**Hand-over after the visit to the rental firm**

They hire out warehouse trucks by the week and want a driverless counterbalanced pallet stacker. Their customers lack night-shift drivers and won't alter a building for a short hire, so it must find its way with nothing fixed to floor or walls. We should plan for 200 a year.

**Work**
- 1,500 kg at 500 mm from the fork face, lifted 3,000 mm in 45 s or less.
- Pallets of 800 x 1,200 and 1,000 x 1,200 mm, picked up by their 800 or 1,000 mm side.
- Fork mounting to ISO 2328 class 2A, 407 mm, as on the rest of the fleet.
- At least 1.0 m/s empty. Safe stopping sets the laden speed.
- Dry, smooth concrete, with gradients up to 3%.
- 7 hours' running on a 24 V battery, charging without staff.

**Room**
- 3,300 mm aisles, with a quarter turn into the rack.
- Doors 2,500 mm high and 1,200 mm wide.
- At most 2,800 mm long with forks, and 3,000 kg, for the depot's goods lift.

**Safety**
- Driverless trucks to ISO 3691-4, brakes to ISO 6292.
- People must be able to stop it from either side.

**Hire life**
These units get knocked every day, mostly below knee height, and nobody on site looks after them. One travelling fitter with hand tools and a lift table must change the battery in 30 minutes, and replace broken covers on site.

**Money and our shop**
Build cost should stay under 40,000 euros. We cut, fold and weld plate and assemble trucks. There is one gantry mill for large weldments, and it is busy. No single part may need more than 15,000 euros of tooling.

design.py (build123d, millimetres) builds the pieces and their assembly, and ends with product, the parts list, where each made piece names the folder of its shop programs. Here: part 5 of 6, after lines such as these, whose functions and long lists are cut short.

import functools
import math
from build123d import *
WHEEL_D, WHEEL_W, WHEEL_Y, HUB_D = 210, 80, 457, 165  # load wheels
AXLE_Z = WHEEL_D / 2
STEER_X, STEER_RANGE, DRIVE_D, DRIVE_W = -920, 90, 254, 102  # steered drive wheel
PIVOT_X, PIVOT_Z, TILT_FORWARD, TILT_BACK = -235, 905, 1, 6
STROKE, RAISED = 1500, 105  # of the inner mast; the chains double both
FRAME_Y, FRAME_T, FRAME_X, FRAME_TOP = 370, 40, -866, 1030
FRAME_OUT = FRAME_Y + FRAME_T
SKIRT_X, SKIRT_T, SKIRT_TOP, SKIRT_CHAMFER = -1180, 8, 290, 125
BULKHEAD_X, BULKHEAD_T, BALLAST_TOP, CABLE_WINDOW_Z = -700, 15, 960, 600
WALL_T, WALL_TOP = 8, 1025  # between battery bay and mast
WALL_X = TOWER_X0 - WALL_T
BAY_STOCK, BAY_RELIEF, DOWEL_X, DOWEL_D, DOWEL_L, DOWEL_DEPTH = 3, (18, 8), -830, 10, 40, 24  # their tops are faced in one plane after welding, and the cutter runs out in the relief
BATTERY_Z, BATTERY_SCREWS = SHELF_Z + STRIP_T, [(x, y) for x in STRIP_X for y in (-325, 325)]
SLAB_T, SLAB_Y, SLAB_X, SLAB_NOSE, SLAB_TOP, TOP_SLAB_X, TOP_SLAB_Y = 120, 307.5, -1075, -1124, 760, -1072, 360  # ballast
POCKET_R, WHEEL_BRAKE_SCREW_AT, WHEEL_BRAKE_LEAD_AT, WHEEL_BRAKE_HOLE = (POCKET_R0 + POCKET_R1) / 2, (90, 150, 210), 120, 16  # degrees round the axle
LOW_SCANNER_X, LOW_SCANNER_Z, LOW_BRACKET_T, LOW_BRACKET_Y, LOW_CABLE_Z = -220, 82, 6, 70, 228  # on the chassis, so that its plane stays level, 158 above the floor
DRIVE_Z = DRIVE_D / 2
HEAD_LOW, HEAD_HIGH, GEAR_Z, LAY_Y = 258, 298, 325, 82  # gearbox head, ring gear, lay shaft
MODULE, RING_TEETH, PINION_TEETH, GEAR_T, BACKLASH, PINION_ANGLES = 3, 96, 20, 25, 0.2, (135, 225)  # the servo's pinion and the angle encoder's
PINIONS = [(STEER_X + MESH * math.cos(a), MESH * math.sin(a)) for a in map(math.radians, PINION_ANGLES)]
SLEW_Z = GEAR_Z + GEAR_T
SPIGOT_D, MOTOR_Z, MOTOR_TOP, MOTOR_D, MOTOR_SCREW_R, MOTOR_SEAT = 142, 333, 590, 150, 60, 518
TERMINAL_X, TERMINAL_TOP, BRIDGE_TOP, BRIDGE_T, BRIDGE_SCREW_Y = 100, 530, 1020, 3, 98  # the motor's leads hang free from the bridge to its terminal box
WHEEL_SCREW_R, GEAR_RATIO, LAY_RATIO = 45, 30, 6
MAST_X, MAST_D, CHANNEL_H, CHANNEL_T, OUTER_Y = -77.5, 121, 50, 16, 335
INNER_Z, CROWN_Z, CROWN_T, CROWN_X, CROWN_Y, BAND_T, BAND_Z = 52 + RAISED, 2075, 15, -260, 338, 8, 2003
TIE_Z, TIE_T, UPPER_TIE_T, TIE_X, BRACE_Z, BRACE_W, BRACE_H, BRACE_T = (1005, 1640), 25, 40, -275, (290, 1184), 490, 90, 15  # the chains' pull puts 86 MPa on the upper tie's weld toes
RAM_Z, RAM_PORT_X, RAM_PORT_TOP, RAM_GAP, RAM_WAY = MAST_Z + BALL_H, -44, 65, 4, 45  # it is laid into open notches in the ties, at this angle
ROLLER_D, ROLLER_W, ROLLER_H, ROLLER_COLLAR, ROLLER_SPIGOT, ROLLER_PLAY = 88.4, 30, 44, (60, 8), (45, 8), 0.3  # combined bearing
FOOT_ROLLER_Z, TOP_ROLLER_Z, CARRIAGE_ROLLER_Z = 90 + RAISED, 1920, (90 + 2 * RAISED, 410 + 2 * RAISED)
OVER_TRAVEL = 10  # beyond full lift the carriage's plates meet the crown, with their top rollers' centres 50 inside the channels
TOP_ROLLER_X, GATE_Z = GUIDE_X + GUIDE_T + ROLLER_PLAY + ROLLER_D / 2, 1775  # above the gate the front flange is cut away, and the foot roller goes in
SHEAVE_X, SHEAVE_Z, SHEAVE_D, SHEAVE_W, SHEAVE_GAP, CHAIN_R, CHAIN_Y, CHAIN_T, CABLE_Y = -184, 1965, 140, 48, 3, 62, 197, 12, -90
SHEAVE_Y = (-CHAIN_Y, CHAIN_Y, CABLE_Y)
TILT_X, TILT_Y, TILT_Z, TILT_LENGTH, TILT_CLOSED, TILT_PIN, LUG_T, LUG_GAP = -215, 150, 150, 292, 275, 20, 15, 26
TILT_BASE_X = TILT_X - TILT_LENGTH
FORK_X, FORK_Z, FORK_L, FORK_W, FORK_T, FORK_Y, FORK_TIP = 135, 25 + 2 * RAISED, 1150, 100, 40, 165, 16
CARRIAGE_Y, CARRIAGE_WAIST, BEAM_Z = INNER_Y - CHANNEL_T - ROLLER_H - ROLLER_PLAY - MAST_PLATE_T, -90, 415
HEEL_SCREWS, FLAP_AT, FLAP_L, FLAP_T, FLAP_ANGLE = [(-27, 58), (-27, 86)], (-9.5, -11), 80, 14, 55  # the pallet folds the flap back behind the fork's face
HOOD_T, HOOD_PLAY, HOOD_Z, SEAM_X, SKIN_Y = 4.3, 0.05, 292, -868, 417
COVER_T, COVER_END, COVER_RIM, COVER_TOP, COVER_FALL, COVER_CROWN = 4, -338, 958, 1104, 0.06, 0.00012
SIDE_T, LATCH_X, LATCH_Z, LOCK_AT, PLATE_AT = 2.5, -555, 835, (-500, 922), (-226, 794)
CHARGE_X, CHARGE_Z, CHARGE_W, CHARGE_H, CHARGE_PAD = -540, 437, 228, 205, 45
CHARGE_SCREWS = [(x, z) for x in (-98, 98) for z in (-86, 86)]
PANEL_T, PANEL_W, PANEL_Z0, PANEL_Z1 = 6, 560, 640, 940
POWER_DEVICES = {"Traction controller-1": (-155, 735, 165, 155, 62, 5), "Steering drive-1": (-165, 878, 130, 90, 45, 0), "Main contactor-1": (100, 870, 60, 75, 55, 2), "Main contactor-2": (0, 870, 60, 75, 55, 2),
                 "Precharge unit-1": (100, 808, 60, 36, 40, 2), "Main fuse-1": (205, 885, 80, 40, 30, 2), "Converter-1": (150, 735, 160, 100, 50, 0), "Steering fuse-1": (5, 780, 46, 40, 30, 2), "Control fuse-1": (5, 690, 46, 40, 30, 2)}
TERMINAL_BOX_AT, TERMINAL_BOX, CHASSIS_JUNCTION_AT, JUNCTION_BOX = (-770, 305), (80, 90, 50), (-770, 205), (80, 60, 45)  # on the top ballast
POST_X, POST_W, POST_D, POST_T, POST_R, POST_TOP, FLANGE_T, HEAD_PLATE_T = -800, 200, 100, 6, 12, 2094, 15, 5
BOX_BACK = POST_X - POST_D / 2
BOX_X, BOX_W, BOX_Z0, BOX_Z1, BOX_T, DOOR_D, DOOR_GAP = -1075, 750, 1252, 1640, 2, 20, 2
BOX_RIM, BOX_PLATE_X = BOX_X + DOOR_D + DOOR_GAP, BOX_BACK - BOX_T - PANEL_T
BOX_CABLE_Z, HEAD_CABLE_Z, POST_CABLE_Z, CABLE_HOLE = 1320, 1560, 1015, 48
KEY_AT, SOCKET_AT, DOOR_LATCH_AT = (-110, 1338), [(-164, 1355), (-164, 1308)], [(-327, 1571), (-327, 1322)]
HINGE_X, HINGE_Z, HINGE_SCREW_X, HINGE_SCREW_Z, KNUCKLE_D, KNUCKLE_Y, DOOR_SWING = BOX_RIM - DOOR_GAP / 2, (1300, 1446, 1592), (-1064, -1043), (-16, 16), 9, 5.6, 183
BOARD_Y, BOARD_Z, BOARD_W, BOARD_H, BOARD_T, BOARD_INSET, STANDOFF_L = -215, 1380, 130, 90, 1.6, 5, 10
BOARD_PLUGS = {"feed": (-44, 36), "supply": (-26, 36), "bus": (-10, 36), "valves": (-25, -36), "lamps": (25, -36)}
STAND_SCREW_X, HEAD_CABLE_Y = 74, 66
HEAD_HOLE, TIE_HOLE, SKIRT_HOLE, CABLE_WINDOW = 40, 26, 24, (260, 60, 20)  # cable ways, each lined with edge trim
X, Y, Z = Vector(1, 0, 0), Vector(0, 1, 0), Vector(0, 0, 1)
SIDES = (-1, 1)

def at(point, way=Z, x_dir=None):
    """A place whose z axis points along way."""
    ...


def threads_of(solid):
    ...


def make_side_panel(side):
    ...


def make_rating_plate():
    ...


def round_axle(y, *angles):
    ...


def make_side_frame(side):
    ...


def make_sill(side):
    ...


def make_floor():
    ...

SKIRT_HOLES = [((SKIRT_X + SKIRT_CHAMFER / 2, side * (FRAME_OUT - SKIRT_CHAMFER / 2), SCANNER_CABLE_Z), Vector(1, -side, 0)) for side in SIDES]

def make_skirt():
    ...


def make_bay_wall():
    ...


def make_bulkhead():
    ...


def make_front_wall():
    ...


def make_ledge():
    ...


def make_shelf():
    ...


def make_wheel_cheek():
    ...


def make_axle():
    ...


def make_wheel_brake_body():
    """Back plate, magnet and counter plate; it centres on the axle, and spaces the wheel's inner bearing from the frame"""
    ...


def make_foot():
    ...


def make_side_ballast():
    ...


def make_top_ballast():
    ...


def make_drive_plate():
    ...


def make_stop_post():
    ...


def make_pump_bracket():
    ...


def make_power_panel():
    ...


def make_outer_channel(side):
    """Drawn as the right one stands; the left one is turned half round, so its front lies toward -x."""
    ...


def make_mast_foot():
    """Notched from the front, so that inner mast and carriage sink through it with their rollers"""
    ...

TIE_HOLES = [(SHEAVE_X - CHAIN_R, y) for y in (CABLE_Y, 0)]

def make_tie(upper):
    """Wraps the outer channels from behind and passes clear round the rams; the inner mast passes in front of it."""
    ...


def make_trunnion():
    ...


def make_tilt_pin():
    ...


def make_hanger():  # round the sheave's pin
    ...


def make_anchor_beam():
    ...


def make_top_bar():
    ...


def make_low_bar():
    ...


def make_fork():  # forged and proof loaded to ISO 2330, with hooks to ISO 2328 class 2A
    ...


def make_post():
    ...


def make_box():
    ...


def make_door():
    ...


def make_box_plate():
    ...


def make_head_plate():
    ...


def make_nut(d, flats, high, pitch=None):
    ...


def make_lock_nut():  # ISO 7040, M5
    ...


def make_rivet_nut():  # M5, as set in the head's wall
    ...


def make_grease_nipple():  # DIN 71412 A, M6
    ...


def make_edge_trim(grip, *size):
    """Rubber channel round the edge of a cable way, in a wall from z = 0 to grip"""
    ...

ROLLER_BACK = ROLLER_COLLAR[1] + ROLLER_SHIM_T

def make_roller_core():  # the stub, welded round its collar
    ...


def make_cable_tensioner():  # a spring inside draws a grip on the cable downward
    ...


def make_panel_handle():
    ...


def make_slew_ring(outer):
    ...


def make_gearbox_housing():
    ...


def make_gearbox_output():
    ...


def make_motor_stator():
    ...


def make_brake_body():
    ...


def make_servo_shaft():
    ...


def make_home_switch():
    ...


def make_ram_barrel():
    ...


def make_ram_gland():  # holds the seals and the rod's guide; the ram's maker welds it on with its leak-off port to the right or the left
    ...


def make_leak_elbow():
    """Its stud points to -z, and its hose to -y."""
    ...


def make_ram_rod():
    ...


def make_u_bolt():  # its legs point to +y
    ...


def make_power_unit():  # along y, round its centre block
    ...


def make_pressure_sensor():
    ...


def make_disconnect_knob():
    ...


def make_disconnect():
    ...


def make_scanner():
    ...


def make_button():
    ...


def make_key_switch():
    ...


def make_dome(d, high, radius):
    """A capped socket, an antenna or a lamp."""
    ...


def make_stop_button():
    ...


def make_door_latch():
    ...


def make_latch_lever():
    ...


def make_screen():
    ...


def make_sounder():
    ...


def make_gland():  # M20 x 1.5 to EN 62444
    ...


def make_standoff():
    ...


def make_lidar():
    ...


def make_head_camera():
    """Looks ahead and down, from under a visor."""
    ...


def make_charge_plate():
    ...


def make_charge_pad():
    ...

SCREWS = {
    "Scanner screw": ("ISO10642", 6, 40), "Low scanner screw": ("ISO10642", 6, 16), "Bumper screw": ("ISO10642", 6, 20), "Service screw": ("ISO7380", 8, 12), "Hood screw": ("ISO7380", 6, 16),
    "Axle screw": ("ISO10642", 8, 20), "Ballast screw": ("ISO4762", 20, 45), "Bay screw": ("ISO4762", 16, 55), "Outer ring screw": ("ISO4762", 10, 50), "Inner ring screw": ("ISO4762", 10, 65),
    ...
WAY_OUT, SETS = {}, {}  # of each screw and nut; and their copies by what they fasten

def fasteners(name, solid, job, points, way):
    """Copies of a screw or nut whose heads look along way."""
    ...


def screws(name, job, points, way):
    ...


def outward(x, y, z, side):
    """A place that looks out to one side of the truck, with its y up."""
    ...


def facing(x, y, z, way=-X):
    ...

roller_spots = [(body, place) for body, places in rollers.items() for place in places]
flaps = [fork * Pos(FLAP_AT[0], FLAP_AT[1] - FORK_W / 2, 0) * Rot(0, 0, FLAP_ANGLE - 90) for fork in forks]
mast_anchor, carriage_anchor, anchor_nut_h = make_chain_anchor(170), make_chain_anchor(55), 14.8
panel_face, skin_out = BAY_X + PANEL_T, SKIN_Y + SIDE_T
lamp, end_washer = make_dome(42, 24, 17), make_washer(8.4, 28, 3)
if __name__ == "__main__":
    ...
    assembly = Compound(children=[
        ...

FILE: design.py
        *[outward(PLATE_AT[0], skin_out, PLATE_AT[1], side) * make_rating_plate() for side in SIDES],  # Rating plate
        Pos(CHARGE_X, skin_out, CHARGE_Z) * make_charge_plate(),  # Charge plate-1
        *[Pos(CHARGE_X, skin_out, CHARGE_Z + z) * make_charge_pad() for z in (-CHARGE_PAD, CHARGE_PAD)],  # Charge pad
        *fasteners("Pad nut", make_nut(12, 18, 10.8), "pads", [(CHARGE_X, skin_out, CHARGE_Z + z) for z in (-CHARGE_PAD, CHARGE_PAD)], -Y),  # Pad nut
        *screws("Charge screw", "charge plate", [(CHARGE_X + x, skin_out + 16, CHARGE_Z + z) for x, z in CHARGE_SCREWS], Y),  # Charge screw
        *fasteners("Charge nut", make_lock_nut(), "charge nuts", [(CHARGE_X + x, SKIN_Y, CHARGE_Z + z) for x, z in CHARGE_SCREWS], -Y),  # Charge nut

        *[at(point, way, Z) * make_edge_trim(SKIRT_T, SKIRT_HOLE) for point, way in SKIRT_HOLES],  # Skirt trim
        at((BULKHEAD_X, 0, CABLE_WINDOW_Z), X, Y) * make_edge_trim(BULKHEAD_T, *CABLE_WINDOW),  # Bulkhead trim-1
        at((WALL_X, 0, PIVOT_Z), X, Y) * make_edge_trim(WALL_T, *CABLE_WINDOW),  # Wall trim-1

        at((WALL_X, 0, LOW_CABLE_Z), X, Z) * make_edge_trim(SKIRT_T, SKIRT_HOLE),  # Skirt trim-3
        *[Pos(*p, TIE_Z[0]) * make_edge_trim(TIE_T, TIE_HOLE) for p in TIE_HOLES],  # Tie trim
        Pos(*TIE_HOLES[1], TIE_Z[1]) * make_edge_trim(UPPER_TIE_T, TIE_HOLE),  # Upper tie trim-1
        Pos(STEER_X, 0, BRIDGE_TOP - BRIDGE_T) * make_edge_trim(BRIDGE_T, HEAD_HOLE),  # Bridge trim-1
        *[facing(x, 0, POST_CABLE_Z, X) * make_edge_trim(POST_T, CABLE_HOLE) for x in (BOX_BACK, BOX_BACK + POST_D - POST_T)],  # Post trim
        *[facing(BOX_PLATE_X, 0, z, X) * make_edge_trim(PANEL_T + BOX_T + POST_T, CABLE_HOLE) for z in (BOX_CABLE_Z, HEAD_CABLE_Z)],  # Box trim
        Pos(POST_X, HEAD_CABLE_Y, POST_TOP) * make_edge_trim(HEAD_PLATE_T, HEAD_HOLE),  # Head trim-1
    ])

    # ------------------------------------------------------------ pieces
    BLACK, GREY, ORANGE = "#232426 paint", "#3a3c3e paint", "#f4541e paint"
    S355, S235, DC01, C45, ALU = "structural steel S355", "mild steel S235", "steel DC01", "steel C45", "aluminium 6061-T6"

    def listed(solid):
        found = [{k: v for k, v in thread.items() if k != "blind"} for thread in threads_of(solid)] if solid else []
        return {"threads": found} if found else {}

    made = [
        ("Floor", S355, BLACK, make_floor()), ("Right side frame", S355, BLACK, make_side_frame(-1)), ("Left side frame", S355, BLACK, make_side_frame(1)), ("Right sill", S355, BLACK, make_sill(-1)), ("Left sill", S355, BLACK, make_sill(1)),
        ("Skirt", S235, BLACK, make_skirt()), ("Bulkhead", S355, BLACK, make_bulkhead()), ("Front wall", S355, BLACK, make_front_wall()), ("Bay wall", S355, BLACK, make_bay_wall()), ("Ledge", S355, BLACK, make_ledge()),
        ("Floor lug", S355, BLACK, None), ("Lifting eye", S355, BLACK, None), ("Fender", S235, BLACK, None), ("Wheel cheek", S355, BLACK, make_wheel_cheek()), ("Scanner guard", S235, BLACK, None),
        ("Wheel hub", C45, "blackened steel", None), ("Wheel sleeve", S355, "blackened steel", None), ("Wheel spacer", S355, "blackened steel", None), ("Axle", "alloy steel 42CrMo4", "zinc steel", make_axle()), ("Foot", C45, "zinc steel", make_foot()),
        ("Bumper carrier", S235, BLACK, None), ("Service plate", S235, BLACK, None), ("Corner cover", S235, BLACK, None), ("Scanner bracket", S235, BLACK, None), ("Side ballast", S235, BLACK, make_side_ballast()), ("Top ballast", S235, BLACK, make_top_ballast()), ("Cable bridge", S235, "zinc steel", None),
        ("Drive plate", S355, "zinc steel", make_drive_plate()), ("Ring gear", C45, "blackened steel", None), ("Pinion", "alloy steel 42CrMo4", "blackened steel", None), ("Stop post", C45, "zinc steel", make_stop_post()),
        ("Tilt pin", "alloy steel 42CrMo4", "blackened steel", make_tilt_pin()), ("Shelf", S235, BLACK, make_shelf()), ("Battery fence", S235, BLACK, None), ("Slide strip", "HDPE", "white plastic", None),
        ("Pump bracket", S235, BLACK, make_pump_bracket()), ("Power panel", ALU, "aluminium", make_power_panel()),
        ("Pivot block", C45, BLACK, None), ("Mast foot", S355, BLACK, make_mast_foot()), ("Right outer channel", S355, BLACK, make_outer_channel(-1)), ("Left outer channel", S355, BLACK, make_outer_channel(1)), ("Wear pad", "phosphor bronze", "bronze", None),
        ("Foot rib", S355, BLACK, None), ("Ram bracket", S355, BLACK, None), ("Ram shim", S235, "blackened steel", None), ("Pad shim", DC01, "blackened steel", None), ("Roller shim", DC01, "blackened steel", None), ("Groove cover", DC01, BLACK, None),
        ("Lower tie", S355, BLACK, make_tie(False)), ("Upper tie", S355, BLACK, make_tie(True)),
        ("Mast cheek", S355, BLACK, None), ("Trunnion", S355, "steel", make_trunnion()), ("Mast lug", S355, BLACK, None), ("Ram guard", S235, BLACK, None), ("Guard rib", S235, BLACK, None),
        ("Inner channel", S355, BLACK, None), ("Guide bar", S355, BLACK, None), ("Brace", S355, BLACK, None), ("Switch flag", S235, BLACK, None), ("Chain guard", S235, BLACK, None),
        ("Crown plate", S355, BLACK, None), ("Crown band", S235, BLACK, None), ("Hanger", S355, BLACK, make_hanger()), ("Sheave", C45, "blackened steel", None), ("Sheave sleeve", S355, "blackened steel", None), ("Sheave spacer", S355, "blackened steel", None),
        ("Sheave pin", "alloy steel 42CrMo4", "blackened steel", None), ("Carriage plate", S355, BLACK, None), ("Anchor beam", S355, BLACK, make_anchor_beam()),
        ("Top bar", S355, BLACK, make_top_bar()), ("Low bar", S355, BLACK, make_low_bar()),
        ("Backrest hoop", S235, BLACK, None), ("Backrest rail", S235, BLACK, None), ("Backrest slat", S235, BLACK, None), ("Backrest mount", S355, BLACK, None),
        ("Post", S235, GREY, make_post()), ("Post flange", S355, GREY, None), ("Gusset", S235, GREY, None), ("Bracket front", S235, GREY, None), ("Box tab", S235, GREY, None), ("Head plate", S235, GREY, make_head_plate()),
        ("Box", DC01, GREY, make_box()), ("Catch strip", DC01, GREY, None), ("Box plate", ALU, "aluminium", make_box_plate()), ("Door", DC01, GREY, make_door()), ("Screen clamp", DC01, "zinc steel", None), ("Output board", "FR4", "green", None),
        ("Lidar stand", S235, "zinc steel", None), ("Head shell", "PA6", BLACK, None), ("Right wing", "PA6", BLACK, None), ("Left wing", "PA6", BLACK, None), ("Hood", "ABS", ORANGE, None), ("Top cover", "ABS", ORANGE, None),
        ("Right panel", DC01, BLACK, make_side_panel(-1)), ("Left panel", DC01, BLACK, make_side_panel(1)), ("Panel hook", S235, BLACK, None), ("Lock pad", S235, BLACK, None), ("Rating plate", "aluminium 5052-H32", "aluminium", None)]

    GEARBOX, MOTOR = "helical and bevel drive-wheel gearbox 30:1, oil bath, 1,800 kg wheel load, peaks of 2,650 kg", "AC traction motor 24 V 1.5 kW, 2,500 rpm, 5.8 N m"
    BRAKE, SERVO = "spring-applied brake with springs for 7 N m, 24 V 30 W, bore 20, 128 x 48", "servo motor 24 V 240 W with encoder and planetary gearbox 50:1"
    SLEW, TILT = "crossed roller slewing bearing 160 x 295 x 35, sealed, static 173 kN", "hydraulic cylinder 40/25 x 100, eye ends for 20 mm pins, 180 bar"
    RAM, ROLLER = "single-acting hydraulic lift cylinder 40 x 1500 with end pins and hose-burst valve, 180 bar", "combined mast roller bearing 88.4 x 44, set by shims on a weld-on stub of 45"
    WHEEL_BRAKE, BALL = "spring-applied multi-disc load-wheel brake 120 N m, 24 V 25 W, 138 x 47", "spherical washer 21 with its conical seat, DIN 6319 C and D"
    SCREEN, CHARGE, DISCONNECT, LATCH = "touch screen 7 inch, 24 V 8 W", "charging contact plate, 2 poles, 150 A", "battery disconnect switch 250 A with mushroom knob", "quarter-turn door latch with lever and detent, 22 mm"
    HINGE, PIVOT = "cabinet hinge 50 x 38 that folds right back", "spherical plain bearing GE 35 ES, 35 x 55 x 25"
    ANGLE, HEEL = "absolute multi-turn safety encoder with bearing flange, two channels, 24 V", "pallet switch with a sprung flap, 24 V"
    bought = [
        ("Tyre", "polyurethane tyre 210 x 80, bonded to a 165 hub, 1,900 kg, peaks of 2,100 kg", "polyurethane", "#b9863c plastic", 1500, None),
        ("Wheel bearing outer ring", "ball bearing 6208-2RS, 40 x 80 x 18", "bearing steel", "steel", 190, None), ("Wheel bearing inner ring", "ball bearing 6208-2RS, 40 x 80 x 18", "bearing steel", "steel", 180, None),
        ("Wheel brake body", WHEEL_BRAKE, "steel", "blackened steel", 2150, make_wheel_brake_body()), ("Wheel brake disc", WHEEL_BRAKE, "steel", "blackened steel", 620, None),
        ("Sheave bearing outer ring", "ball bearing 6206-2RS, 30 x 62 x 16", "bearing steel", "steel", 105, None), ("Sheave bearing inner ring", "ball bearing 6206-2RS, 30 x 62 x 16", "bearing steel", "steel", 95, None),
        ("Roller core", ROLLER, "steel", BLACK, 505, make_roller_core()), ("Roller ring", ROLLER, "bearing steel", "steel", 755, None), ("Roller cap", ROLLER, "bearing steel", "steel", 440, None),
        ("Pivot bearing outer ring", PIVOT, "bearing steel", "blackened steel", 120, None), ("Pivot bearing inner ring", PIVOT, "bearing steel", "blackened steel", 110, None), ("Pivot shim", "shim ring DIN 988, 35 x 45 x 2", "steel", "steel", 10, None),
        ("Fork", "forged fork 100 x 40 x 1150 to ISO 2330, class 2A, 1,250 kg at 500, ordered with cable groove, cross drilling and sensor holes", "boron steel, quenched and tempered", BLACK, 47000, make_fork()),
        ("Chain end", "leaf chain BL566, 119 pitches long, with its end links", "steel", "blackened steel", 130, None), ("Cable tensioner", "spring tensioner M20 x 1.5 for 8 mm cable, 40 N over 80 mm", "steel", "blackened steel", 220, make_cable_tensioner()),
        ("Scanner", "safety laser scanner 275 degrees, 24 V 4 W", "aluminium", "#151517 plastic", 700, make_scanner()), ("Contact edge", "safety contact edge 38 x 32, 8k2, 2.9 m, self-adhesive", "rubber EPDM", "black rubber", 2200, None),
        ("Slewing outer ring", SLEW, "bearing steel", "ground steel", 6546, make_slew_ring(True)), ("Slewing inner ring", SLEW, "bearing steel", "ground steel", 4854, None),
        ("Gearbox housing", GEARBOX, "cast iron", "grey paint", 22000, make_gearbox_housing()), ("Gearbox input", GEARBOX, "steel", "steel", 250, None), ("Gearbox lay shaft", GEARBOX, "steel", "steel", 2500, None), ("Gearbox output", GEARBOX, "steel", "steel", 5200, make_gearbox_output()),
        ("Drive wheel", "polyurethane drive wheel 254 x 102 on a steel centre, 5 holes, 1,800 kg, peaks of 2,650 kg", "polyurethane on steel", "#b9863c plastic", 9000, None),
        ("Drive stator", MOTOR, "steel", "black paint", 14000, make_motor_stator()), ("Drive rotor", MOTOR, "steel", "steel", 6000, None), ("Brake body", BRAKE, "steel", "zinc steel", 2350, make_brake_body()), ("Brake disc", BRAKE, "steel", "blackened steel", 255, None),
        ("Motor encoder", "hollow-shaft safety encoder, two channels, 1,024 lines, 24 V", "aluminium", "aluminium", 180, None), ("Steering servo", SERVO, "aluminium", "black paint", 3600, None), ("Steering shaft", SERVO, "steel", "steel", 260, make_servo_shaft()),
        ("Angle encoder", ANGLE, "aluminium", "aluminium", 650, None), ("Encoder shaft", ANGLE, "steel", "steel", 260, make_servo_shaft()),
        ("Home switch", "inductive proximity switch M12 x 1, 24 V", "brass", "nickel", 60, make_home_switch()), ("Switch nut", "sensor lock nut M12 x 1", "brass", "nickel", 4, make_nut(12, 17, 4, 1)),
        ("End washer", "large washer DIN 440, 8.4 x 28 x 3", "steel", "zinc steel", 13, None), ("Panel nut", "panel nut M22 x 1", "brass", "nickel", 8, make_nut(22, 27, 4, 1)),
        ("Hood washer", "large washer ISO 7093, 6.4 x 18 x 1.6", "steel", "zinc steel", 3, None),
        ("Cable gland", "cable gland M20 x 1.5 for 7 to 13 mm cable", "PA6", "black plastic", 9, make_gland()), ("Gland nut", "gland lock nut M20 x 1.5", "brass", "nickel", 6, make_nut(20, 24, 4, 1.5)),
        ("Tilt barrel", TILT, "steel", BLACK, 2034, None), ("Tilt rod", TILT, "steel, hard chromed", "chrome", 1279, None), ("Ram barrel", RAM, "steel", BLACK, 12500, make_ram_barrel()), ("Ram gland", RAM, "steel", BLACK, 330, make_ram_gland()), ("Ram rod", RAM, "steel, hard chromed", "chrome", 18000, make_ram_rod()),
        ("Ball seat", BALL, "steel, case hardened", "blackened steel", 32, None), ("Ball washer", BALL, "steel, case hardened", "blackened steel", 21, None), ("Ram washer", "large washer DIN 440, 11 x 34 x 3", "steel", "zinc steel", 19, None),
        ("Leak elbow", "adjustable elbow M10 x 1 with ferrule, for a 9 mm hose", "steel", "zinc steel", 62, make_leak_elbow()),
        ("Ram clamp", "U-bolt M8 for 52 mm tube", "steel", "blackened steel", 83, make_u_bolt()), ("Cover grommet", "slit rubber grommet for a 20 mm hole, 20 x 12, 4 mm panel", "rubber EPDM", "black rubber", 3, None),
        ("Mast anchor", "leaf chain anchor bolt M16 x 170 for BL566", "steel", "blackened steel", 490, mast_anchor), ("Carriage anchor", "leaf chain anchor bolt M16 x 55 for BL566", "steel", "blackened steel", 320, carriage_anchor),
        ("Rivet nut", "steel blind rivet nut M5 for a wall of 3 to 5.5", "steel", "zinc steel", 2.2, make_rivet_nut()), ("Grease nipple", "cone-head grease nipple M6 to DIN 71412", "steel", "zinc steel", 3.1, make_grease_nipple()),
        *[(f"{place} trim", f"rubber edge trim for {grip} mm plate, cut to length", "rubber EPDM", "black rubber", grams, None) for place, grip, grams in (
            ("Skirt", SKIRT_T, 2), ("Bulkhead", BULKHEAD_T, 24), ("Wall", WALL_T, 16), ("Tie", TIE_T, 5), ("Upper tie", UPPER_TIE_T, 8), ("Post", POST_T, 3), ("Box", PANEL_T + BOX_T + POST_T, 5), ("Head", HEAD_PLATE_T, 3), ("Bridge", BRIDGE_T, 3))],
        ("Battery", "lithium iron phosphate battery 24 V 300 Ah with protection board, thermistors, CAN, a handle and a fused, switched charge socket", "steel", "#2b4a7a paint", 95000, None),
        ("Power unit", "hydraulic power unit 24 V 2.2 kW, 2.5 ml, relief at 160 bar, 7 l tank, contactor, lift, lower and tilt valves", "steel", "#303236 paint", 24000, make_power_unit()),
        ("Pressure sensor", "safety pressure transmitter 250 bar, two channels, M12 x 1.5, 24 V", "stainless steel", "stainless steel", 90, make_pressure_sensor()), ("Charge plug", "battery plug, 2 poles, 175 A", "PC", "red plastic", 90, None),
        ("Traction controller", "AC motor controller 24 V 250 A with brake output, logic supply, safe torque off, CAN", "aluminium", "black plastic", 1700, None), ("Steering drive", "servo drive 24 V 30 A with logic supply, safe torque off, CAN", "aluminium", "aluminium", 550, None),
        ("Main contactor", "DC contactor 24 V 400 A with mirror contact", "PA6", "black plastic", 750, None), ("Precharge unit", "precharge relay with resistor 24 V, 10 ohm 50 W", "PA6", "black plastic", 120, None),
        ("Main fuse", "fuse 250 A in its holder", "PA6", "#a03020 plastic", 160, None), ("Converter", "isolated DC converter 24 V to 24 V 300 W, fused, with remote on/off input", "aluminium", "aluminium", 900, None),
        ("Steering fuse", "fuse 40 A in its holder", "PA6", "black plastic", 60, None), ("Control fuse", "fuse 20 A in its holder", "PA6", "black plastic", 60, None),
        ("Disconnect", DISCONNECT, "PA6", "black plastic", 520, make_disconnect()), ("Disconnect knob", DISCONNECT, "PA6", "#b3241c plastic", 70, make_disconnect_knob()),
        ("Height encoder", "draw-wire safety encoder 3.5 m, 24 V", "aluminium", "black plastic", 650, None), ("Limit switch", "inductive limit switch 24 V, 15 mm range", "PBT", "black plastic", 90, None), ("Tilt sensor", "inclinometer 15 degrees each way, two analogue outputs 4 to 20 mA, 24 V", "PBT", "black plastic", 70, None),
        ("Tip sensor", "fork-tip photoelectric sensor in a steel shoe, 24 V", "steel", BLACK, 60, None), ("Heel sensor", HEEL, "steel", BLACK, 280, None), ("Heel flap", HEEL, "steel", BLACK, 150, None),
        ("Fork camera", "3D pallet camera 24 V 8 W", "aluminium", "#303236 paint", 350, None), ("Input module", "Ethernet input module with 4 sensor ports and a camera port, 24 V 3 W", "PBT", "black plastic", 280, None),
        ("Junction box", "sensor junction box, 10 ports, 24 V", "PBT", "black plastic", 250, None), ("Terminal box", "terminal box, 20 ways, 24 V", "PC", "grey plastic", 240, None),
        ("Computer", "fanless industrial computer 24 V 45 W", "aluminium", "aluminium", 1900, None), ("Rail", "DIN rail 35 x 7.5, 290 long", "steel", "zinc steel", 95, None),
        ("Safety relay", "safety relay 24 V 6 A with forcibly guided contacts and rail clip", "PC", "yellow plastic", 180, None),
        ("Safety controller", "safety controller 24 V 6 W with encoder and analogue inputs, Ethernet and rail clip", "PC", "yellow plastic", 520, None), ("Network switch", "network switch and radio 24 V 6 W with rail clip", "aluminium", "#3a5a8a paint", 320, None), ("Terminals", "terminal blocks, 10 ways, 24 A, with rail clip", "PA6", "grey plastic", 110, None),
        ("Standoff", "hexagon standoff M3 x 10, male and female", "brass", "brass", 2, make_standoff()), ("Sounder", "voice alarm with beacon 24 V 10 W", "ABS", "#f0c040 plastic", 400, make_sounder()),
        ("Stop collar", "emergency stop guard collar 22 mm", "PA6", "#e8a820 plastic", 25, None), ("Stop button", "emergency stop button 22 mm, twist release, 2 NC", "PA6", "#d8501c plastic", 60, make_stop_button()),
        ("Antenna", "puck antenna 2.4 and 5 GHz", "ASA", "white plastic", 50, make_dome(58, 20, 12)), ("Door seal", "self-adhesive foam door seal 8 x 3 with lip", "foam", "black rubber", 8, None),
        ("Screen", SCREEN, "ABS", "#55585c plastic", 520, make_screen()), ("Screen glass", SCREEN, "glass", "#aebfd0 plastic", 50, None),
        ("Button", "lit push button 22 mm, momentary, 24 V", "stainless steel", "chrome", 45, make_button()), ("Key switch", "key switch 22 mm, 2 positions", "zinc", "chrome", 70, make_key_switch()), ("Socket", "capped service socket 22 mm", "PA6", "black plastic", 20, make_dome(30, 14, 3)),
        ("Door latch", LATCH, "PA6", "#111112 plastic", 28, make_door_latch()), ("Latch lever", LATCH, "zinc", "#111112 plastic", 60, make_latch_lever()), ("Latch tongue", LATCH, "steel", "zinc steel", 25, None),
        ("Box leaf", HINGE, "stainless steel", "stainless steel", 34, None), ("Door leaf", HINGE, "stainless steel", "stainless steel", 25, None),
        ("Lidar", "navigation lidar 360 degrees, 24 V 8 W", "PC", "#4a1a16 plastic", 450, make_lidar()), ("Head camera", "3D obstacle camera 24 V 8 W", "aluminium", "#b8babc paint", 380, make_head_camera()), ("Lamp", "LED marker lamp 24 V 3 W, 22 mm", "PC", "#7a5a58 plastic", 35, lamp),
        ("Paddle latch", "recessed paddle latch 108 x 130", "stainless steel", "stainless steel", 480, None), ("Charge plate", CHARGE, "PA6", "#2fa060 plastic", 1100, None), ("Charge pad", CHARGE, "copper", "copper", 340, make_charge_pad()),
        ("Panel handle", "bow handle, 64 between its M4 holes", "aluminium", "aluminium", 22, make_panel_handle()), ("Tie mount", "cable tie mount for M5", "PA6", "black plastic", 1, None)]

    pieces = {name: {"folder": name.lower().replace(" ", "_"), "material": material, "finish": finish, **listed(solid)} for name, material, finish, solid in made}
    pieces |= {name: {"bought": sold_as, "material": material, "finish": finish, "grams": grams, **listed(solid)} for name, sold_as, material, finish, grams, solid in bought}
    pieces |= {name: {"bought": f"{standard} M{d}x{length}"} for name, (standard, d, length) in SCREWS.items()}
    pieces |= {"Foot nut": {"bought": "ISO4035 M20"}, "Anchor nut": {"bought": "ISO4032 M16"}, "Anchor lock nut": {"bought": "ISO4035 M16"}, "Pad nut": {"bought": "ISO4032 M12"}, "Tab nut": {"bought": "ISO4032 M8"},
               "Charge nut": {"bought": "ISO7040 M5"}, "Clinch nut": {"bought": "CLINCH M4"}, "Wing washer": {"bought": "ISO7089 M5"},
               "Clamp nut": {"bought": "ISO4032 M8"}, "Clamp washer": {"bought": "ISO7089 M8"}, "Dowel": {"bought": f"ISO2338 {DOWEL_D}x{DOWEL_L}"}}
    pieces["Rivet nut"]["set"] = True

    def n(name, *numbers):
        return [f"{name}-{k}" for k in numbers or (1,)]

    def one(*names):
        return [f"{name}-1" for name in names]

    def two(*names):
        return [copy for name in names for copy in n(name, 1, 2)]

    def fixed(*jobs):
        return [copy for job in jobs for copy in SETS[job]]

    def join(kind, these, those):
        return [[a, b, kind] for a in these for b in those]

    def pairs(kind, these, those):
        return [[a, b, kind] for a, b in zip(these, those)]

    # ------------------------------------------------------------ bodies and joints
    HANDS, FOUR, SIX, EIGHT = ("right", "left"), range(1, 5), range(1, 7), range(1, 9)
    outer_channels = one("Right outer channel", "Left outer channel")
    bodies = {
        "chassis": one("Floor"),
        "steering": one("Slewing inner ring", "Ring gear", "Gearbox housing", "Drive stator", "Brake body", "Motor encoder") + fixed("inner ring", "motor", "brake", "motor encoder"),
        "drive wheel": one("Gearbox output", "Drive wheel") + fixed("drive wheel"),
        "lay shaft": one("Gearbox lay shaft"),
        "drive rotor": one("Gearbox input", "Drive rotor", "Brake disc"),
        "pinion": one("Steering shaft", "Pinion", "End washer", "End screw"),
        "encoder pinion": one("Encoder shaft") + n("Pinion", 2) + n("End washer", 2) + n("End screw", 2),
        "mast": one("Mast foot", "Lower tie", "Upper tie", "Height encoder", "Tilt sensor", "Cable tensioner", "Upper tie trim") + outer_channels + two("Tie trim") + n("Mast lug", *FOUR) + n("Junction box", 2) + n("Tilt pin", 3, 4) + n("End washer", 5, 6)
        + two("Mast cheek", "Trunnion", "Pivot shim", "Pivot bearing inner ring", "Grease nipple", "Wear pad", "Ram guard", "Guard rib", "Ram barrel", "Limit switch", "Mast anchor", "Chain end", "Anchor nut", "Anchor lock nut")
        + two("Foot rib", "Pad shim", "Ball seat", "Ball washer", "Ram washer", "Ram gland", "Leak elbow", "Ram bracket", "Ram shim", "Ram clamp") + fixed("mast pins", "ram feet", "clamp washers", "clamp nuts", "mast sensors", "height encoder", "wear pads"),
        "inner mast": one("Crown plate", "Crown band") + two("Inner channel", "Guide bar", "Brace", "Switch flag", "Ram rod") + n("Ram washer", 3, 4) + n("Hanger", *SIX) + n("Sheave bearing inner ring", *SIX) + n("Sheave spacer", *SIX) + n("Sheave sleeve", 1, 2, 3) + n("Sheave pin", 1, 2, 3)
        + n("Chain guard", 1, 2, 3) + n("Ball seat", 3, 4) + n("Ball washer", 3, 4) + fixed("sheave pins", "ram heads"),
        "carriage": one("Anchor beam", "Top bar", "Low bar", "Fork camera", "Input module", "Backrest hoop", "Backrest rail") + two("Carriage plate", "Fork", "Groove cover", "Tip sensor", "Heel sensor", "Backrest mount") + n("Backrest slat", *SIX)
        + two("Carriage anchor") + n("Chain end", 3, 4) + n("Anchor nut", 3, 4) + n("Anchor lock nut", 3, 4) + fixed("fork locks", "tip sensors", "heel sensors", "fork camera", "input module", "backrest"),
        "door": one("Door", "Screen", "Screen glass", "Screen clamp", "Key switch") + two("Socket", "Door latch") + n("Button", 1, 2, 3, 4, 5) + n("Door leaf", 1, 2, 3) + fixed("screen", "door", "door leaves", "door nuts")}

    def hinge(name, on, point, axis=Y, **more):
        return {"name": name, "type": "hinge", "on": on, "moves": more.pop("moves", name), "at": tuple(point), "axis": tuple(axis), **more}

    def slide(name, on, moves, point, axis, low, high):
        return {"name": name, "type": "slide", "on": on, "moves": moves, "at": tuple(point), "axis": tuple(axis), "range": [low, high]}

    joints = [
        hinge("steer", "chassis", (STEER_X, 0, SLEW_Z), Z, moves="steering", range=[-STEER_RANGE, STEER_RANGE]),
        hinge("drive", "steering", (STEER_X, 0, DRIVE_Z), moves="drive wheel"),
        hinge("lay shaft", "steering", (STEER_X, LAY_Y, HEAD_LOW), Z),
        hinge("drive rotor", "steering", (STEER_X, 0, MOTOR_Z), Z),
        hinge("pinion", "chassis", (*PINIONS[0], SLEW_Z), Z),
        hinge("encoder pinion", "chassis", (*PINIONS[1], SLEW_Z), Z),
        hinge("tilt", "chassis", (PIVOT_X, 0, PIVOT_Z), moves="mast", range=[-TILT_BACK, TILT_FORWARD]),
        slide("lift", "mast", "inner mast", (MAST_X, 0, INNER_Z), Z, -RAISED, STROKE - RAISED),
        slide("carriage", "inner mast", "carriage", (MAST_X, 0, BEAM_Z), Z, -RAISED, STROKE - RAISED + OVER_TRAVEL)]
    stops = [{"joint": "carriage", "at": STROKE - RAISED + OVER_TRAVEL, "between": [plate, "Crown plate-1"]} for plate in two("Carriage plate")]
    joints.append(hinge("door", "chassis", (HINGE_X, BOX_W / 2 + KNUCKLE_Y, BOX_Z0), -Z, range=[0, DOOR_SWING], after={"upper latch": 90, "lower latch": 90}, holds_by="hand"))
    for k, (latch, spot) in enumerate(zip(("upper latch", "lower latch"), DOOR_LATCH_AT), 1):
        bodies[latch] = n("Latch lever", k) + n("Latch tongue", k) + n("Tongue screw", k)
        joints.append(hinge(latch, "door", (BOX_X, *spot), X, range=[0, 90], holds_by=n("Latch lever", k) + n("Door latch", k)))
    loops = []
    for k, (hand, side) in enumerate(zip(HANDS, SIDES), 1):
        bodies[f"{hand} wheel"] = n("Wheel hub", k) + n("Tyre", k) + n("Wheel brake disc", k) + n("Wheel bearing outer ring", 2 * k - 1, 2 * k)
        bodies[f"{hand} tilt barrel"], bodies[f"{hand} tilt rod"] = n("Tilt barrel", k), n("Tilt rod", k)
        bodies[f"{hand} flap"] = n("Heel flap", k)
        joints.append(hinge(f"{hand} flap", "carriage", flaps[k - 1].position + Z * 72, -Z, range=[0, FLAP_ANGLE], holds_by="load"))
        joints += [hinge(f"{hand} wheel", "chassis", (0, side * WHEEL_Y, AXLE_Z)), hinge(f"{hand} tilt barrel", "chassis", (TILT_BASE_X, side * TILT_Y, TILT_Z), range=[-1, 1]),
                   slide(f"{hand} tilt rod", f"{hand} tilt barrel", f"{hand} tilt rod", (TILT_X, side * TILT_Y, TILT_Z), X, TILT_CLOSED - TILT_LENGTH, TILT_CLOSED + 100 - TILT_LENGTH)]
        loops.append({"between": [f"{hand} tilt rod", "mast"], "at": (TILT_X, side * TILT_Y, TILT_Z), "axis": tuple(Y)})
    for k, y in enumerate(SHEAVE_Y, 1):
        bodies[f"sheave {k}"] = n("Sheave", k) + n("Sheave bearing outer ring", 2 * k - 1, 2 * k)
        joints.append(hinge(f"sheave {k}", "inner mast", (SHEAVE_X, y, SHEAVE_Z)))
    for k, (body, place) in enumerate(roller_spots, 1):
        bodies[f"roller {k}"] = n("Roller ring", k)
        bodies[body] += n("Roller core", k) + n("Roller shim", k) + n("Roller cap", k) + n("Roller screw", 2 * k - 1, 2 * k)
        joints.append(hinge(f"roller {k}", body, (place * Pos(0, 0, ROLLER_BACK + ROLLER_W / 2)).position))

    couples = [
        {"follows": "pinion", "drive": "steer", "ratio": -RING_TEETH / PINION_TEETH, "between": one("Pinion", "Ring gear")},
        {"follows": "encoder pinion", "drive": "steer", "ratio": -RING_TEETH / PINION_TEETH, "between": n("Pinion", 2) + one("Ring gear")},
        {"follows": "lay shaft", "drive": "drive", "ratio": LAY_RATIO, "between": one("Gearbox lay shaft", "Gearbox output"), "unit": True},
        {"follows": "drive rotor", "drive": "lay shaft", "ratio": -GEAR_RATIO / LAY_RATIO, "between": one("Gearbox input", "Gearbox lay shaft"), "unit": True},
        {"follows": "carriage", "drive": "lift", "ratio": 1, "cable": True}]  # the chains lift the carriage as far again

    # ------------------------------------------------------------ joins: MAG fillet welds (the guide bars' are K butt welds), press fits, rivet nuts and adhesive
    frames, sills = one("Right side frame", "Left side frame"), one("Right sill", "Left sill")
    joins = (
        join("weld", one("Floor"), frames + one("Skirt", "Bulkhead", "Front wall") + two("Bay wall") + n("Floor lug", *FOUR)) + join("weld", frames, one("Bulkhead", "Front wall", "Skirt")) + join("weld", two("Bay wall"), one("Bulkhead"))
        + [weld for others in (sills, two("Ledge"), two("Lifting eye"), two("Fender")) for weld in pairs("weld", frames, others)] + pairs("weld", two("Fender"), two("Wheel cheek")) + pairs("weld", two("Fender"), sills) + join("weld", one("Skirt"), two("Scanner guard"))
        + join("weld", outer_channels, one("Mast foot", "Lower tie", "Upper tie")) + pairs("weld", outer_channels, two("Mast cheek")) + pairs("weld", two("Mast cheek"), two("Trunnion")) + join("weld", two("Mast cheek"), one("Lower tie"))
        + join("weld", one("Mast foot"), n("Mast lug", *FOUR)) + join("weld", one("Upper tie"), two("Ram guard", "Guard rib")) + pairs("weld", outer_channels, two("Ram guard")) + pairs("weld", two("Ram guard"), two("Guard rib"))
        + join("weld", one("Mast foot"), two("Foot rib")) + pairs("weld", outer_channels, two("Foot rib")) + join("weld", one("Upper tie"), two("Ram bracket"))
        + join("weld", two("Inner channel"), two("Brace") + one("Crown plate")) + join("weld", one("Crown plate"), one("Crown band") + n("Hanger", *SIX) + n("Chain guard", 1, 2, 3))
        + pairs("weld", two("Ram barrel"), two("Ram gland")) + pairs("weld", two("Inner channel"), two("Guide bar")) + pairs("weld", n("Brace", 2, 1), two("Switch flag")) + join("weld", one("Shelf"), one("Battery fence"))
        + pairs("weld", two("Inner channel") + outer_channels + n("Carriage plate", 1, 1, 2, 2), n("Roller core", *EIGHT)) + join("weld", two("Carriage plate"), one("Anchor beam", "Top bar", "Low bar"))
        + join("weld", one("Backrest hoop"), one("Backrest rail") + two("Backrest mount") + n("Backrest slat", *SIX)) + join("weld", one("Backrest rail"), two("Backrest mount") + n("Backrest slat", *SIX))
        + join("weld", one("Post"), one("Post flange", "Head plate", "Box tab") + two("Gusset")) + join("weld", one("Bracket front"), two("Gusset")) + join("weld", one("Box"), one("Catch strip"))
        + join("weld", one("Right panel"), n("Panel hook", 1, 2)) + join("weld", one("Left panel"), n("Panel hook", 3, 4) + one("Lock pad"))
        + pairs("glue", two("Wheel hub"), two("Tyre"))  # a wheel maker casts the tyre on the primed hub
        + [press for sheet, job in (("Door", "door nuts"), ("Box", "box nuts"), ("Right panel", "latch nuts")) for press in join("press", SETS[job], one(sheet))]
        + [stake for shell, job in (("Right wing", "wing nuts -1"), ("Left wing", "wing nuts 1"), ("Head shell", "head nuts")) for stake in join("stake", SETS[job], one(shell))]
        + pairs("press", n("Wheel hub", 1, 1, 2, 2), n("Wheel bearing outer ring", *FOUR)) + pairs("press", n("Sheave", 1, 1, 2, 2, 3, 3), n("Sheave bearing outer ring", *SIX))
        + pairs("press", two("Pivot block"), two("Pivot bearing outer ring")) + join("press", one("Battery"), one("Charge plug")) + pairs("press", two("Bay wall"), two("Dowel"))
        + pairs("glue", one("Right panel", "Left panel", "Bumper carrier", "Box"), two("Rating plate") + one("Contact edge", "Door seal")) + pairs("glue", two("Fork"), two("Groove cover"))
        + join("clamp", one("Rail"), one("Safety controller", "Network switch", "Terminals") + two("Safety relay")))

    # ------------------------------------------------------------ order of assembly
    def put(copies, way=None, travel=150):
        return [{"put": copies, **({"from": tuple(way), "travel": travel} if way else {})}]

    def lead(copies, *moves):
        return [{"put": copies, "path": [tuple(move) for move in moves]}]

    def inward(copies, travel=150, way=Y):
        """A right and a left copy, each from its own side."""
        half = len(copies) // 2
        return put(copies[:half], -way, travel) + put(copies[half:], way, travel)

    def fasten(*jobs, then=None):
        steps = []
        for job in jobs:
            for way in dict.fromkeys(WAY_OUT[copy] for copy in SETS[job]):
                copies = [copy for copy in SETS[job] if WAY_OUT[copy] == way]
                travel = SCREWS.get(copies[0].rpartition("-")[0], (0, 0, 45))[2] + 1
                steps += lead(copies, Vector(way) * travel, then) if then else put(copies, way, travel)
        return steps

    def group(name, *steps):
        return [{"group": name, "steps": [step for some in steps for step in some]}]

    def running(kind, rim, k):
        """A load wheel or a sheave with its sleeve and bearings."""
        rings = lambda j: n(f"{kind} bearing outer ring", j) + n(f"{kind} bearing inner ring", j)
        return put(n(rim, k)) + put(rings(2 * k - 1), -Y, 30) + put(n(f"{kind} sleeve", k), Y, 70) + put(rings(2 * k), Y, 30)

    def at_rollers(body, *names):
        return [step for k, (on, place) in enumerate(roller_spots, 1) if on == body for step in put([f"{name}-{k}" for name in names], Plane(place).z_dir, 40)]

    def stubs_on(body):
        """The stubs end a weldment."""
        return at_rollers(body, "Roller core")

    def rollers_on(body):
        """Shims are chosen once the weldments are cold and measured."""
        return at_rollers(body, "Roller shim") + at_rollers(body, "Roller ring", "Roller cap") + fasten(f"{body} rollers")

    def ram_in(k, side):
        """From the front into both ties' notches, and down onto its ball washer."""
        slant = Vector(math.cos(math.radians(RAM_WAY)), -side * math.sin(math.radians(RAM_WAY)), 0)
        return lead(n("Ram barrel", k) + n("Ram gland", k) + n("Ram rod", k), Z * 35, slant * 160, X * 250) + put(n("Ram shim", k), -Z, 60) + put(n("Ram clamp", k), -side * Y, 100) + put(n("Leak elbow", k), side * Y, 40)

    def through_head(job):
        return [step for copy in SETS[job] for step in lead([copy], Vector(WAY_OUT[copy]) * 60, -Z * 140)]

    order = [step for some in (
        put(one("Floor")), put(n("Floor lug", *FOUR), Z), put(one("Bulkhead"), Z), put(one("Front wall"), Z, 300), put(two("Bay wall"), Z, 900), inward(frames), put(one("Skirt"), -X, 300), inward(sills), put(two("Ledge"), Z, 900),
        put(two("Lifting eye"), Z), inward(two("Fender")), inward(two("Wheel cheek")), put(two("Scanner guard"), -X, 250),
        *[put(n("Skirt trim", k), -way.normalized(), 30) for k, (_, way) in enumerate(SKIRT_HOLES, 1)], put(one("Bulkhead trim", "Wall trim") + n("Skirt trim", 3), X, 30),
        *[group(f"{hand} wheel", running("Wheel", "Wheel hub", k), put(n("Tyre", k), Y, 90), put(n("Wheel spacer", k), side * Y, 15), put(n("Wheel brake body", k) + n("Wheel brake disc", k), -side * Y, 60))
          + put([f"@{hand} wheel"], X, 250) for k, (hand, side) in enumerate(zip(HANDS, SIDES), 1)], inward(two("Axle"), 160), fasten("axles", "wheel brakes"),
        *[group(f"{hand} foot", put(n("Foot", k)), put(n("Foot nut", k), Z, 50)) + put([f"@{hand} foot"], -Z, 40) for k, hand in enumerate(HANDS, 1)],
        put(two("Scanner"), -X, 150), fasten("scanners"), put(one("Bumper carrier"), -X, 1000), fasten("bumper"), put(one("Contact edge"), -X, 1050),
        group("drive unit", put(one("Drive plate")), put(one("Slewing outer ring", "Slewing inner ring"), -Z, 50), fasten("outer ring"), put(one("Ring gear"), -Z, 50),
              put(one("Gearbox housing", "Gearbox input", "Gearbox lay shaft", "Gearbox output"), -Z, 50), fasten("inner ring"), put(one("Drive wheel"), -Y, 200), fasten("drive wheel"),
              put(one("Steering servo", "Steering shaft"), Z, 280), put(one("Angle encoder", "Encoder shaft"), Z, 130), fasten("servo"), put(two("Pinion"), -Z, 40), put(two("End washer"), -Z, 20), fasten("pinions"), put(two("Stop post"), -Z, 40), fasten("stop posts"),
              put(one("Home switch"), Z, 110), put(one("Switch nut"), Z, 40)),
        put(two("Dowel"), Z, 30), put(["@drive unit"], Z, 1200), fasten("drive plate"), put(two("Side ballast"), Z, 1100), put(one("Top ballast"), Z, 400), fasten("ballast"),
        lead(one("Drive stator", "Drive rotor"), Z * 130, -X * 450), fasten("motor"), lead(one("Brake body", "Brake disc"), Z * 80, -X * 400), fasten("brake"), lead(one("Motor encoder"), Z * 40, -X * 400), fasten("motor encoder"),
        put(one("Cable bridge"), Z, 100), fasten("bridge"), put(one("Bridge trim"), Z, 20),
        *[put(n("Tilt barrel", k) + n("Tilt rod", k), X, 620) for k in (1, 2)], inward(two("Tilt pin"), 70), put(n("End washer", 3), Y, 20), put(n("End washer", 4), -Y, 20), fasten("floor pins"),
        group("shelf", put(one("Shelf")), put(one("Battery fence"), Z, 30)), put(["@shelf"], Z, 950), fasten("shelf"), put(two("Slide strip"), -Y, 900), fasten("strips"),
        group("power panel", put(one("Power panel")), put(list(POWER_DEVICES), X, 40), fasten("power devices")), put(["@power panel"], Z, 520), fasten("power panel"),
        group("power unit", put(one("Pump bracket")), put(one("Power unit"), Z, 200), fasten("power unit"), put(one("Pressure sensor"), -Y, 30)), put(["@power unit"], Z, 560), fasten("pump bracket"),
        put(one("Disconnect", "Terminal box", "Junction box"), Z, 200), fasten("ballast devices"),
        group("carriage", put(one("Anchor beam")), inward(two("Carriage plate"), 60), put(one("Top bar"), X), put(one("Low bar"), X), stubs_on("carriage"), rollers_on("carriage"),
              put(one("Input module"), Z, 400), fasten("input module", then=X * 250), put(one("Fork camera"), X, 60), fasten("fork camera", then=X * 60), put(two("Carriage anchor"), Z, 350), put(n("Anchor nut", 3, 4), -Z, 40), put(n("Anchor lock nut", 3, 4), -Z, 25)),
        *[group(f"sheave {k}", running("Sheave", "Sheave", k), inward(n("Sheave spacer", 2 * k - 1, 2 * k), 15)) for k in (1, 2, 3)],
        *[group(f"{hand} rail", put(n("Inner channel", k)), put(n("Guide bar", k), side * Y, 50)) for k, (hand, side) in enumerate(zip(HANDS, SIDES), 1)],
        group("inner mast", put(one("Crown plate")), put(n("Hanger", *SIX) + n("Chain guard", 1, 2, 3), -Z, 50), put(["@right rail"], -Z, 50), put(["@left rail"], -Z, 50), put(one("Crown band"), -X, 300), put(two("Brace"), -X, 50), put(two("Switch flag"), -X, 30),
              stubs_on("inner mast"), rollers_on("inner mast"),
              lead(["@sheave 3"], -Z * 200, -X * 100), put(n("Sheave pin", 3), Y, 95), lead(["@sheave 1"], -Z * 200, -X * 100), lead(["@sheave 2"], -Z * 200, -X * 100), inward(two("Sheave pin"), 160), fasten("sheave pins"), put(["@carriage"], -Z, 750)),
        *[group(f"{hand} pivot", put(n("Pivot block", k)), put(n("Pivot bearing outer ring", k) + n("Pivot bearing inner ring", k), -side * Y, 50)) for k, (hand, side) in enumerate(zip(HANDS, SIDES), 1)],
        group("mast", put(one("Mast foot")), put(n("Mast lug", *FOUR), Z), put(outer_channels, Z), put(two("Foot rib"), -X), put(one("Lower tie"), -X, 200), put(one("Upper tie"), -X, 200), inward(two("Mast cheek")), inward(two("Trunnion"), 40), put(two("Ram guard"), -X), put(two("Guard rib"), -X),
              put(two("Ram bracket"), -X), stubs_on("mast"), put(two("Pad shim"), Z, 100), put(two("Wear pad"), Z, 100), fasten("wear pads"), rollers_on("mast"), put(two("Tie trim"), Z, 30), put(one("Upper tie trim"), Z, 45),
              put(two("Ball seat"), Z, 30), put(two("Ball washer"), Z, 30), *[ram_in(k, side) for k, side in enumerate(SIDES, 1)], put(two("Ram washer"), -Z, 20), fasten("ram feet", "clamp washers", "clamp nuts"), put(n("Ball washer", 3, 4), Z, 30), put(n("Ball seat", 3, 4), Z, 30),
              put(one("Height encoder"), X), fasten("height encoder"), put(one("Tilt sensor") + two("Limit switch") + n("Junction box", 2), -X, 150), fasten("mast sensors", then=-X * 150), put(one("Cable tensioner"), Z, 300),
              put(two("Anchor lock nut"), Z, 300), put(two("Mast anchor"), Z, 300), lead(two("Anchor nut"), -Z * 110, -X * 100), lead(["@inner mast"], Z * (GATE_Z + 50 - FOOT_ROLLER_Z), X * 400), put(n("Ram washer", 3, 4), Z, 20), fasten("ram heads"),
              [{"put": n("Chain end", *FOUR), "in_place": "threaded"}], inward(two("Pivot shim"), 40), inward(["@right pivot", "@left pivot"], 60)),
        put(["@mast"], X, 400), fasten("pivots"), inward(two("Grease nipple"), 30), *[lead(n("Tilt pin", k), side * Y * 62, -Z * 30, X * 400) for k, side in enumerate(SIDES, 3)],
        put(n("End washer", 5), Y, 20), put(n("End washer", 6), -Y, 20), fasten("mast pins"),
        group("low scanner", put(one("Scanner bracket")), put(n("Scanner", 3), Z, 80), fasten("low scanner")), put(["@low scanner"], X, 450), fasten("scanner bracket"),
        *[lead(n("Fork", k), -side * Y * FORK_Y, Z * 15, X * 100) for k, side in enumerate(SIDES, 1)],
        fasten("fork locks"), *[put(n("Heel sensor", k) + n("Heel flap", k), X, 120) for k in (1, 2)], fasten("heel sensors"), put(two("Tip sensor"), -Z, 30), fasten("tip sensors"), put(two("Groove cover"), Y, 20),
        group("backrest", put(one("Backrest hoop")), put(one("Backrest rail"), X, 60), put(n("Backrest slat", *SIX), X, 60), put(two("Backrest mount"), X, 70)), put(["@backrest"], Z, 1600), fasten("backrest", then=X * 100),
        group("post", put(one("Post")), put(one("Post flange"), -Z, 30), put(one("Head plate"), Z, 30), inward(two("Gusset"), 30), put(one("Bracket front", "Box tab"), -X, 150),
              put(n("Post trim", 1), -X, 20), put(n("Post trim", 2), X, 20), put(one("Head trim"), Z, 20)),
        put(["@post"], Z, 250), fasten("post"),
        group("lidar", put(one("Lidar stand")), put(one("Lidar"), Z, 20), fasten("lidar")), put(["@lidar"], Z, 30), fasten("lidar stand"),
        *[group(f"{hand} wing", put(one(f"{hand.title()} wing")), put(n("Lamp", k), side * Y, 30), put(fixed(f"wing lamp {side}"), -side * Y, 135), put(fixed(f"wing nuts {side}"), -side * Y, 20)) for k, (hand, side) in enumerate(zip(HANDS, SIDES), 1)],
        group("head", put(one("Head shell")), put(fixed("head nuts"), -Z, 20), inward(["@right wing", "@left wing"], 30), through_head("wing washers"), through_head("wings"),
              put(one("Head camera"), -X, 20), lead(SETS["head camera"], X * 160, -Z * 80), put(n("Lamp", 3), -X, 30), lead(SETS["nose lamp"], X * 40, -Z * 140)),
        put(["@head"], Z, 200), *[lead([copy], -Z * 40, side * Y * 280) for copy, side in zip(SETS["head"], SIDES * 2)],
        group("electronics", put(one("Box plate")), put(one("Computer", "Rail") + n("Standoff", *FOUR), -X, 30), fasten("computer", "rail"), put(one("Output board"), -X, 30), fasten("board"), put(one("Safety controller", "Network switch", "Terminals") + two("Safety relay"), -Y, 310)),
        group("box", put(one("Box")), lead(fixed("box nuts"), -Y * 10, -X * 40), put(one("Catch strip"), -X, 20), put(["@electronics"], -X, 230), put(one("Sounder"), X, 30), fasten("sounder"), inward(two("Stop collar"), 20), inward(two("Stop button"), 80), inward(two("Antenna"), 30), fasten("box sides"),
              put(one("Cable gland"), -Z, 20), lead(SETS["gland"], Z * 20, -X * 200), put(one("Door seal"), -X, 20)),
        put(["@box"], -X, 200), fasten("box", "tab"), lead(SETS["tab nuts"], -Z * 16, -X * 200), put(two("Box trim"), -X, 230),
        group("door", put(one("Door")), lead(fixed("door nuts"), -Y * 10, X * 40), put(one("Screen", "Screen glass"), -X, 50), put(one("Screen clamp"), X, 50), fasten("screen"), put(n("Button", 1, 2, 3, 4, 5) + one("Key switch") + two("Socket"), -X, 50),
              *[put(n("Door latch", k) + n("Latch lever", k), -X, 50) for k in (1, 2)], fasten("door"), put(two("Latch tongue"), X, 20), fasten("tongues")),
        lead(["@door"], Y * 14, -X * 80), *[put(n("Box leaf", k) + n("Door leaf", k), Y, 20) for k in (1, 2, 3)], fasten("box leaves", "door leaves"),
        put(one("Service plate", "Corner cover"), -X, 80), fasten("service plate", "corner cover"), lead(one("Top cover"), Z * 20, X * 90, Z * 115, X * 30, -Y * 900), fasten("top cover"), put(one("Cover grommet"), Z * COVER_FALL - X, 40), put(one("Disconnect knob"), Z, 90), put(one("Hood"), -X, 400), put(two("Hood washer"), -X, 20), fasten("hood"),
        put(one("Battery"), -Y, 850), *[lead([copy], Z * 55, math.copysign(200, y) * Y) for copy, (_, y) in zip(SETS["battery"], BATTERY_SCREWS)], put(one("Charge plug"), Y, 200),
        group("right panel", put(one("Right panel")), put(fixed("latch nuts"), Y, 10), put(n("Panel hook", 1, 2), Y, 20), put(n("Rating plate", 1), -Y, 20)), lead(["@right panel"], Z * 17, -Y * 150), lead(one("Paddle latch"), -Z * 15, -Y * 80), fasten("paddle latch"),
        group("left panel", put(one("Left panel")), put(n("Panel hook", 3, 4) + one("Lock pad"), -Y, 20), put(n("Rating plate", 2), Y, 20), put(one("Charge plate") + two("Charge pad"), Y, 50), fasten("charge plate", "charge nuts", "pads"),
              put(one("Panel handle"), Y, 20), put(two("Tie mount"), -Y, 20), fasten("handle", "tie mounts", "tie nuts")), lead(["@left panel"], Z * 17, Y * 150), fasten("left panel"),
    ) for step in some]

    # ------------------------------------------------------------ chains, hoses and cables
    def run(d, finish, *way):
        """A cable from corner to corner, bent to 3.4 diameters; a name in between says which body holds the corners after it."""
        corners = []
        for entry in way:
            if isinstance(entry, str):
                body = entry
            else:
                corners.append((body, Vector(entry)))
        heads = [(b[1] - a[1]).normalized() for a, b in zip(corners, corners[1:])]
        through = [(*corners[0], heads[0])]
        for (body, corner), before, after in zip(corners[1:], heads, heads[1:]):
            reach = 3.4 * d * math.tan(math.radians(before.get_angle(after)) / 2)
            through += [(body, corner - before * reach, before), (body, corner + after * reach, after)] if reach > 0.1 else [(body, corner, after)]
        return {"d": d, "finish": finish, "through": [[body, tuple(point), tuple(head)] for body, point, head in (*through, (*corners[-1], heads[-1]))]}

    def wire(d, *way):
        return run(d, "black rubber", "chassis", *way)

    def power_lead(d, *way):
        return run(d, "#d86018 plastic", "chassis", *way)

    def hanging(first, second):
        """One cable from two runs; it hangs free between them."""
        return {**first, "through": first["through"] + second["through"]}

    def over_sheave(cable, y):
        """Lays the middle of a cable, which rises from the mast and falls to the carriage, round a sheave."""
        turn = [["inner mast", (SHEAVE_X - CHAIN_R * math.cos(a), y, SHEAVE_Z + CHAIN_R * math.sin(a)), (math.sin(a), 0, math.cos(a))] for a in map(math.radians, range(0, 181, 45))]
        return {**cable[0], "through": cable[0]["through"] + turn + cable[1]["through"]}

    def down_post(row, lane, out=-700):
        """From inside the box, down the post and out under the top cover; nine places, three by three."""
        y, step = 11 * lane, 11 * row
        return [(-935 + 2 * step, y, BOX_CABLE_Z + step), (POST_X + step, y, BOX_CABLE_Z + step), (POST_X + step, y, POST_CABLE_Z + step * (1 if out > POST_X else 0)), (out, y, POST_CABLE_Z + step * (1 if out > POST_X else 0))]

    def up_post(k, z):
        """From the upper hole in the box into the head."""
        x, y = POST_X + 8 * (k % 3 - 1), HEAD_CABLE_Y + 10 * (k // 3) - 5
        return [(-935, 7 * (k - 2), HEAD_CABLE_Z), (x, 7 * (k - 2), HEAD_CABLE_Z), (x, y, POST_TOP - 100), (x, y, z)]

    def plug(name, pin=0):
        u, v = BOARD_PLUGS[name]
        return Vector(BOX_PLATE_X - STANDOFF_L - 6, BOARD_Y - u + pin, BOARD_Z + v + math.copysign(8, v))

    def steering_loop(kind, d, way, x, y):
        """Down through the bridge, and from there 500 mm free to the motor's terminal box: 180 degrees a metre at full lock."""
        top = Vector(way[-1])
        return hanging(kind(d, *way, (top.X, top.Y, BRIDGE_TOP - BRIDGE_T)), kind(d, "steering", *[(STEER_X + TERMINAL_X + x, y, TERMINAL_TOP + z) for z in (5, 0)]))

    def to_junction(k):
        """Down onto one of the ports on top of the chassis' junction box."""
        x, y = CHASSIS_JUNCTION_AT[0] + 25 - 20 * (k // 3), CHASSIS_JUNCTION_AT[1] + 15 * (k % 3 - 1)
        return [(x, y, junction_top + 30), (x, y, junction_top)]

    def round_ballast(x, y):
        """From the post's rear hole, past the bridge and down behind the top ballast."""
        return [(x, y, POST_CABLE_Z), (TOP_SLAB_X - 11, y, BALLAST_TOP + 15), (-1095, y, 900), (-1152, y, 620)]

    def brake_lead(side, port):
        """Through the frame, along it and the front wall, and up beside the third scanner's lead."""
        (start, bend), y, z = (round_axle(side * y, WHEEL_BRAKE_LEAD_AT)[0] for y in (FRAME_OUT, FRAME_Y - 6)), 106 + 4 * side, LOW_CABLE_Z + 5.5
        return wire(5, start, bend, (-282, bend[1], z), (-282, 4 * side, z), (3 * side - 330, 4 * side, z), (-324, y, z), (-324, y, 580), (-338, y, 620), (-338, y, 880), (-640, y + 70, 1035), *to_junction(port))
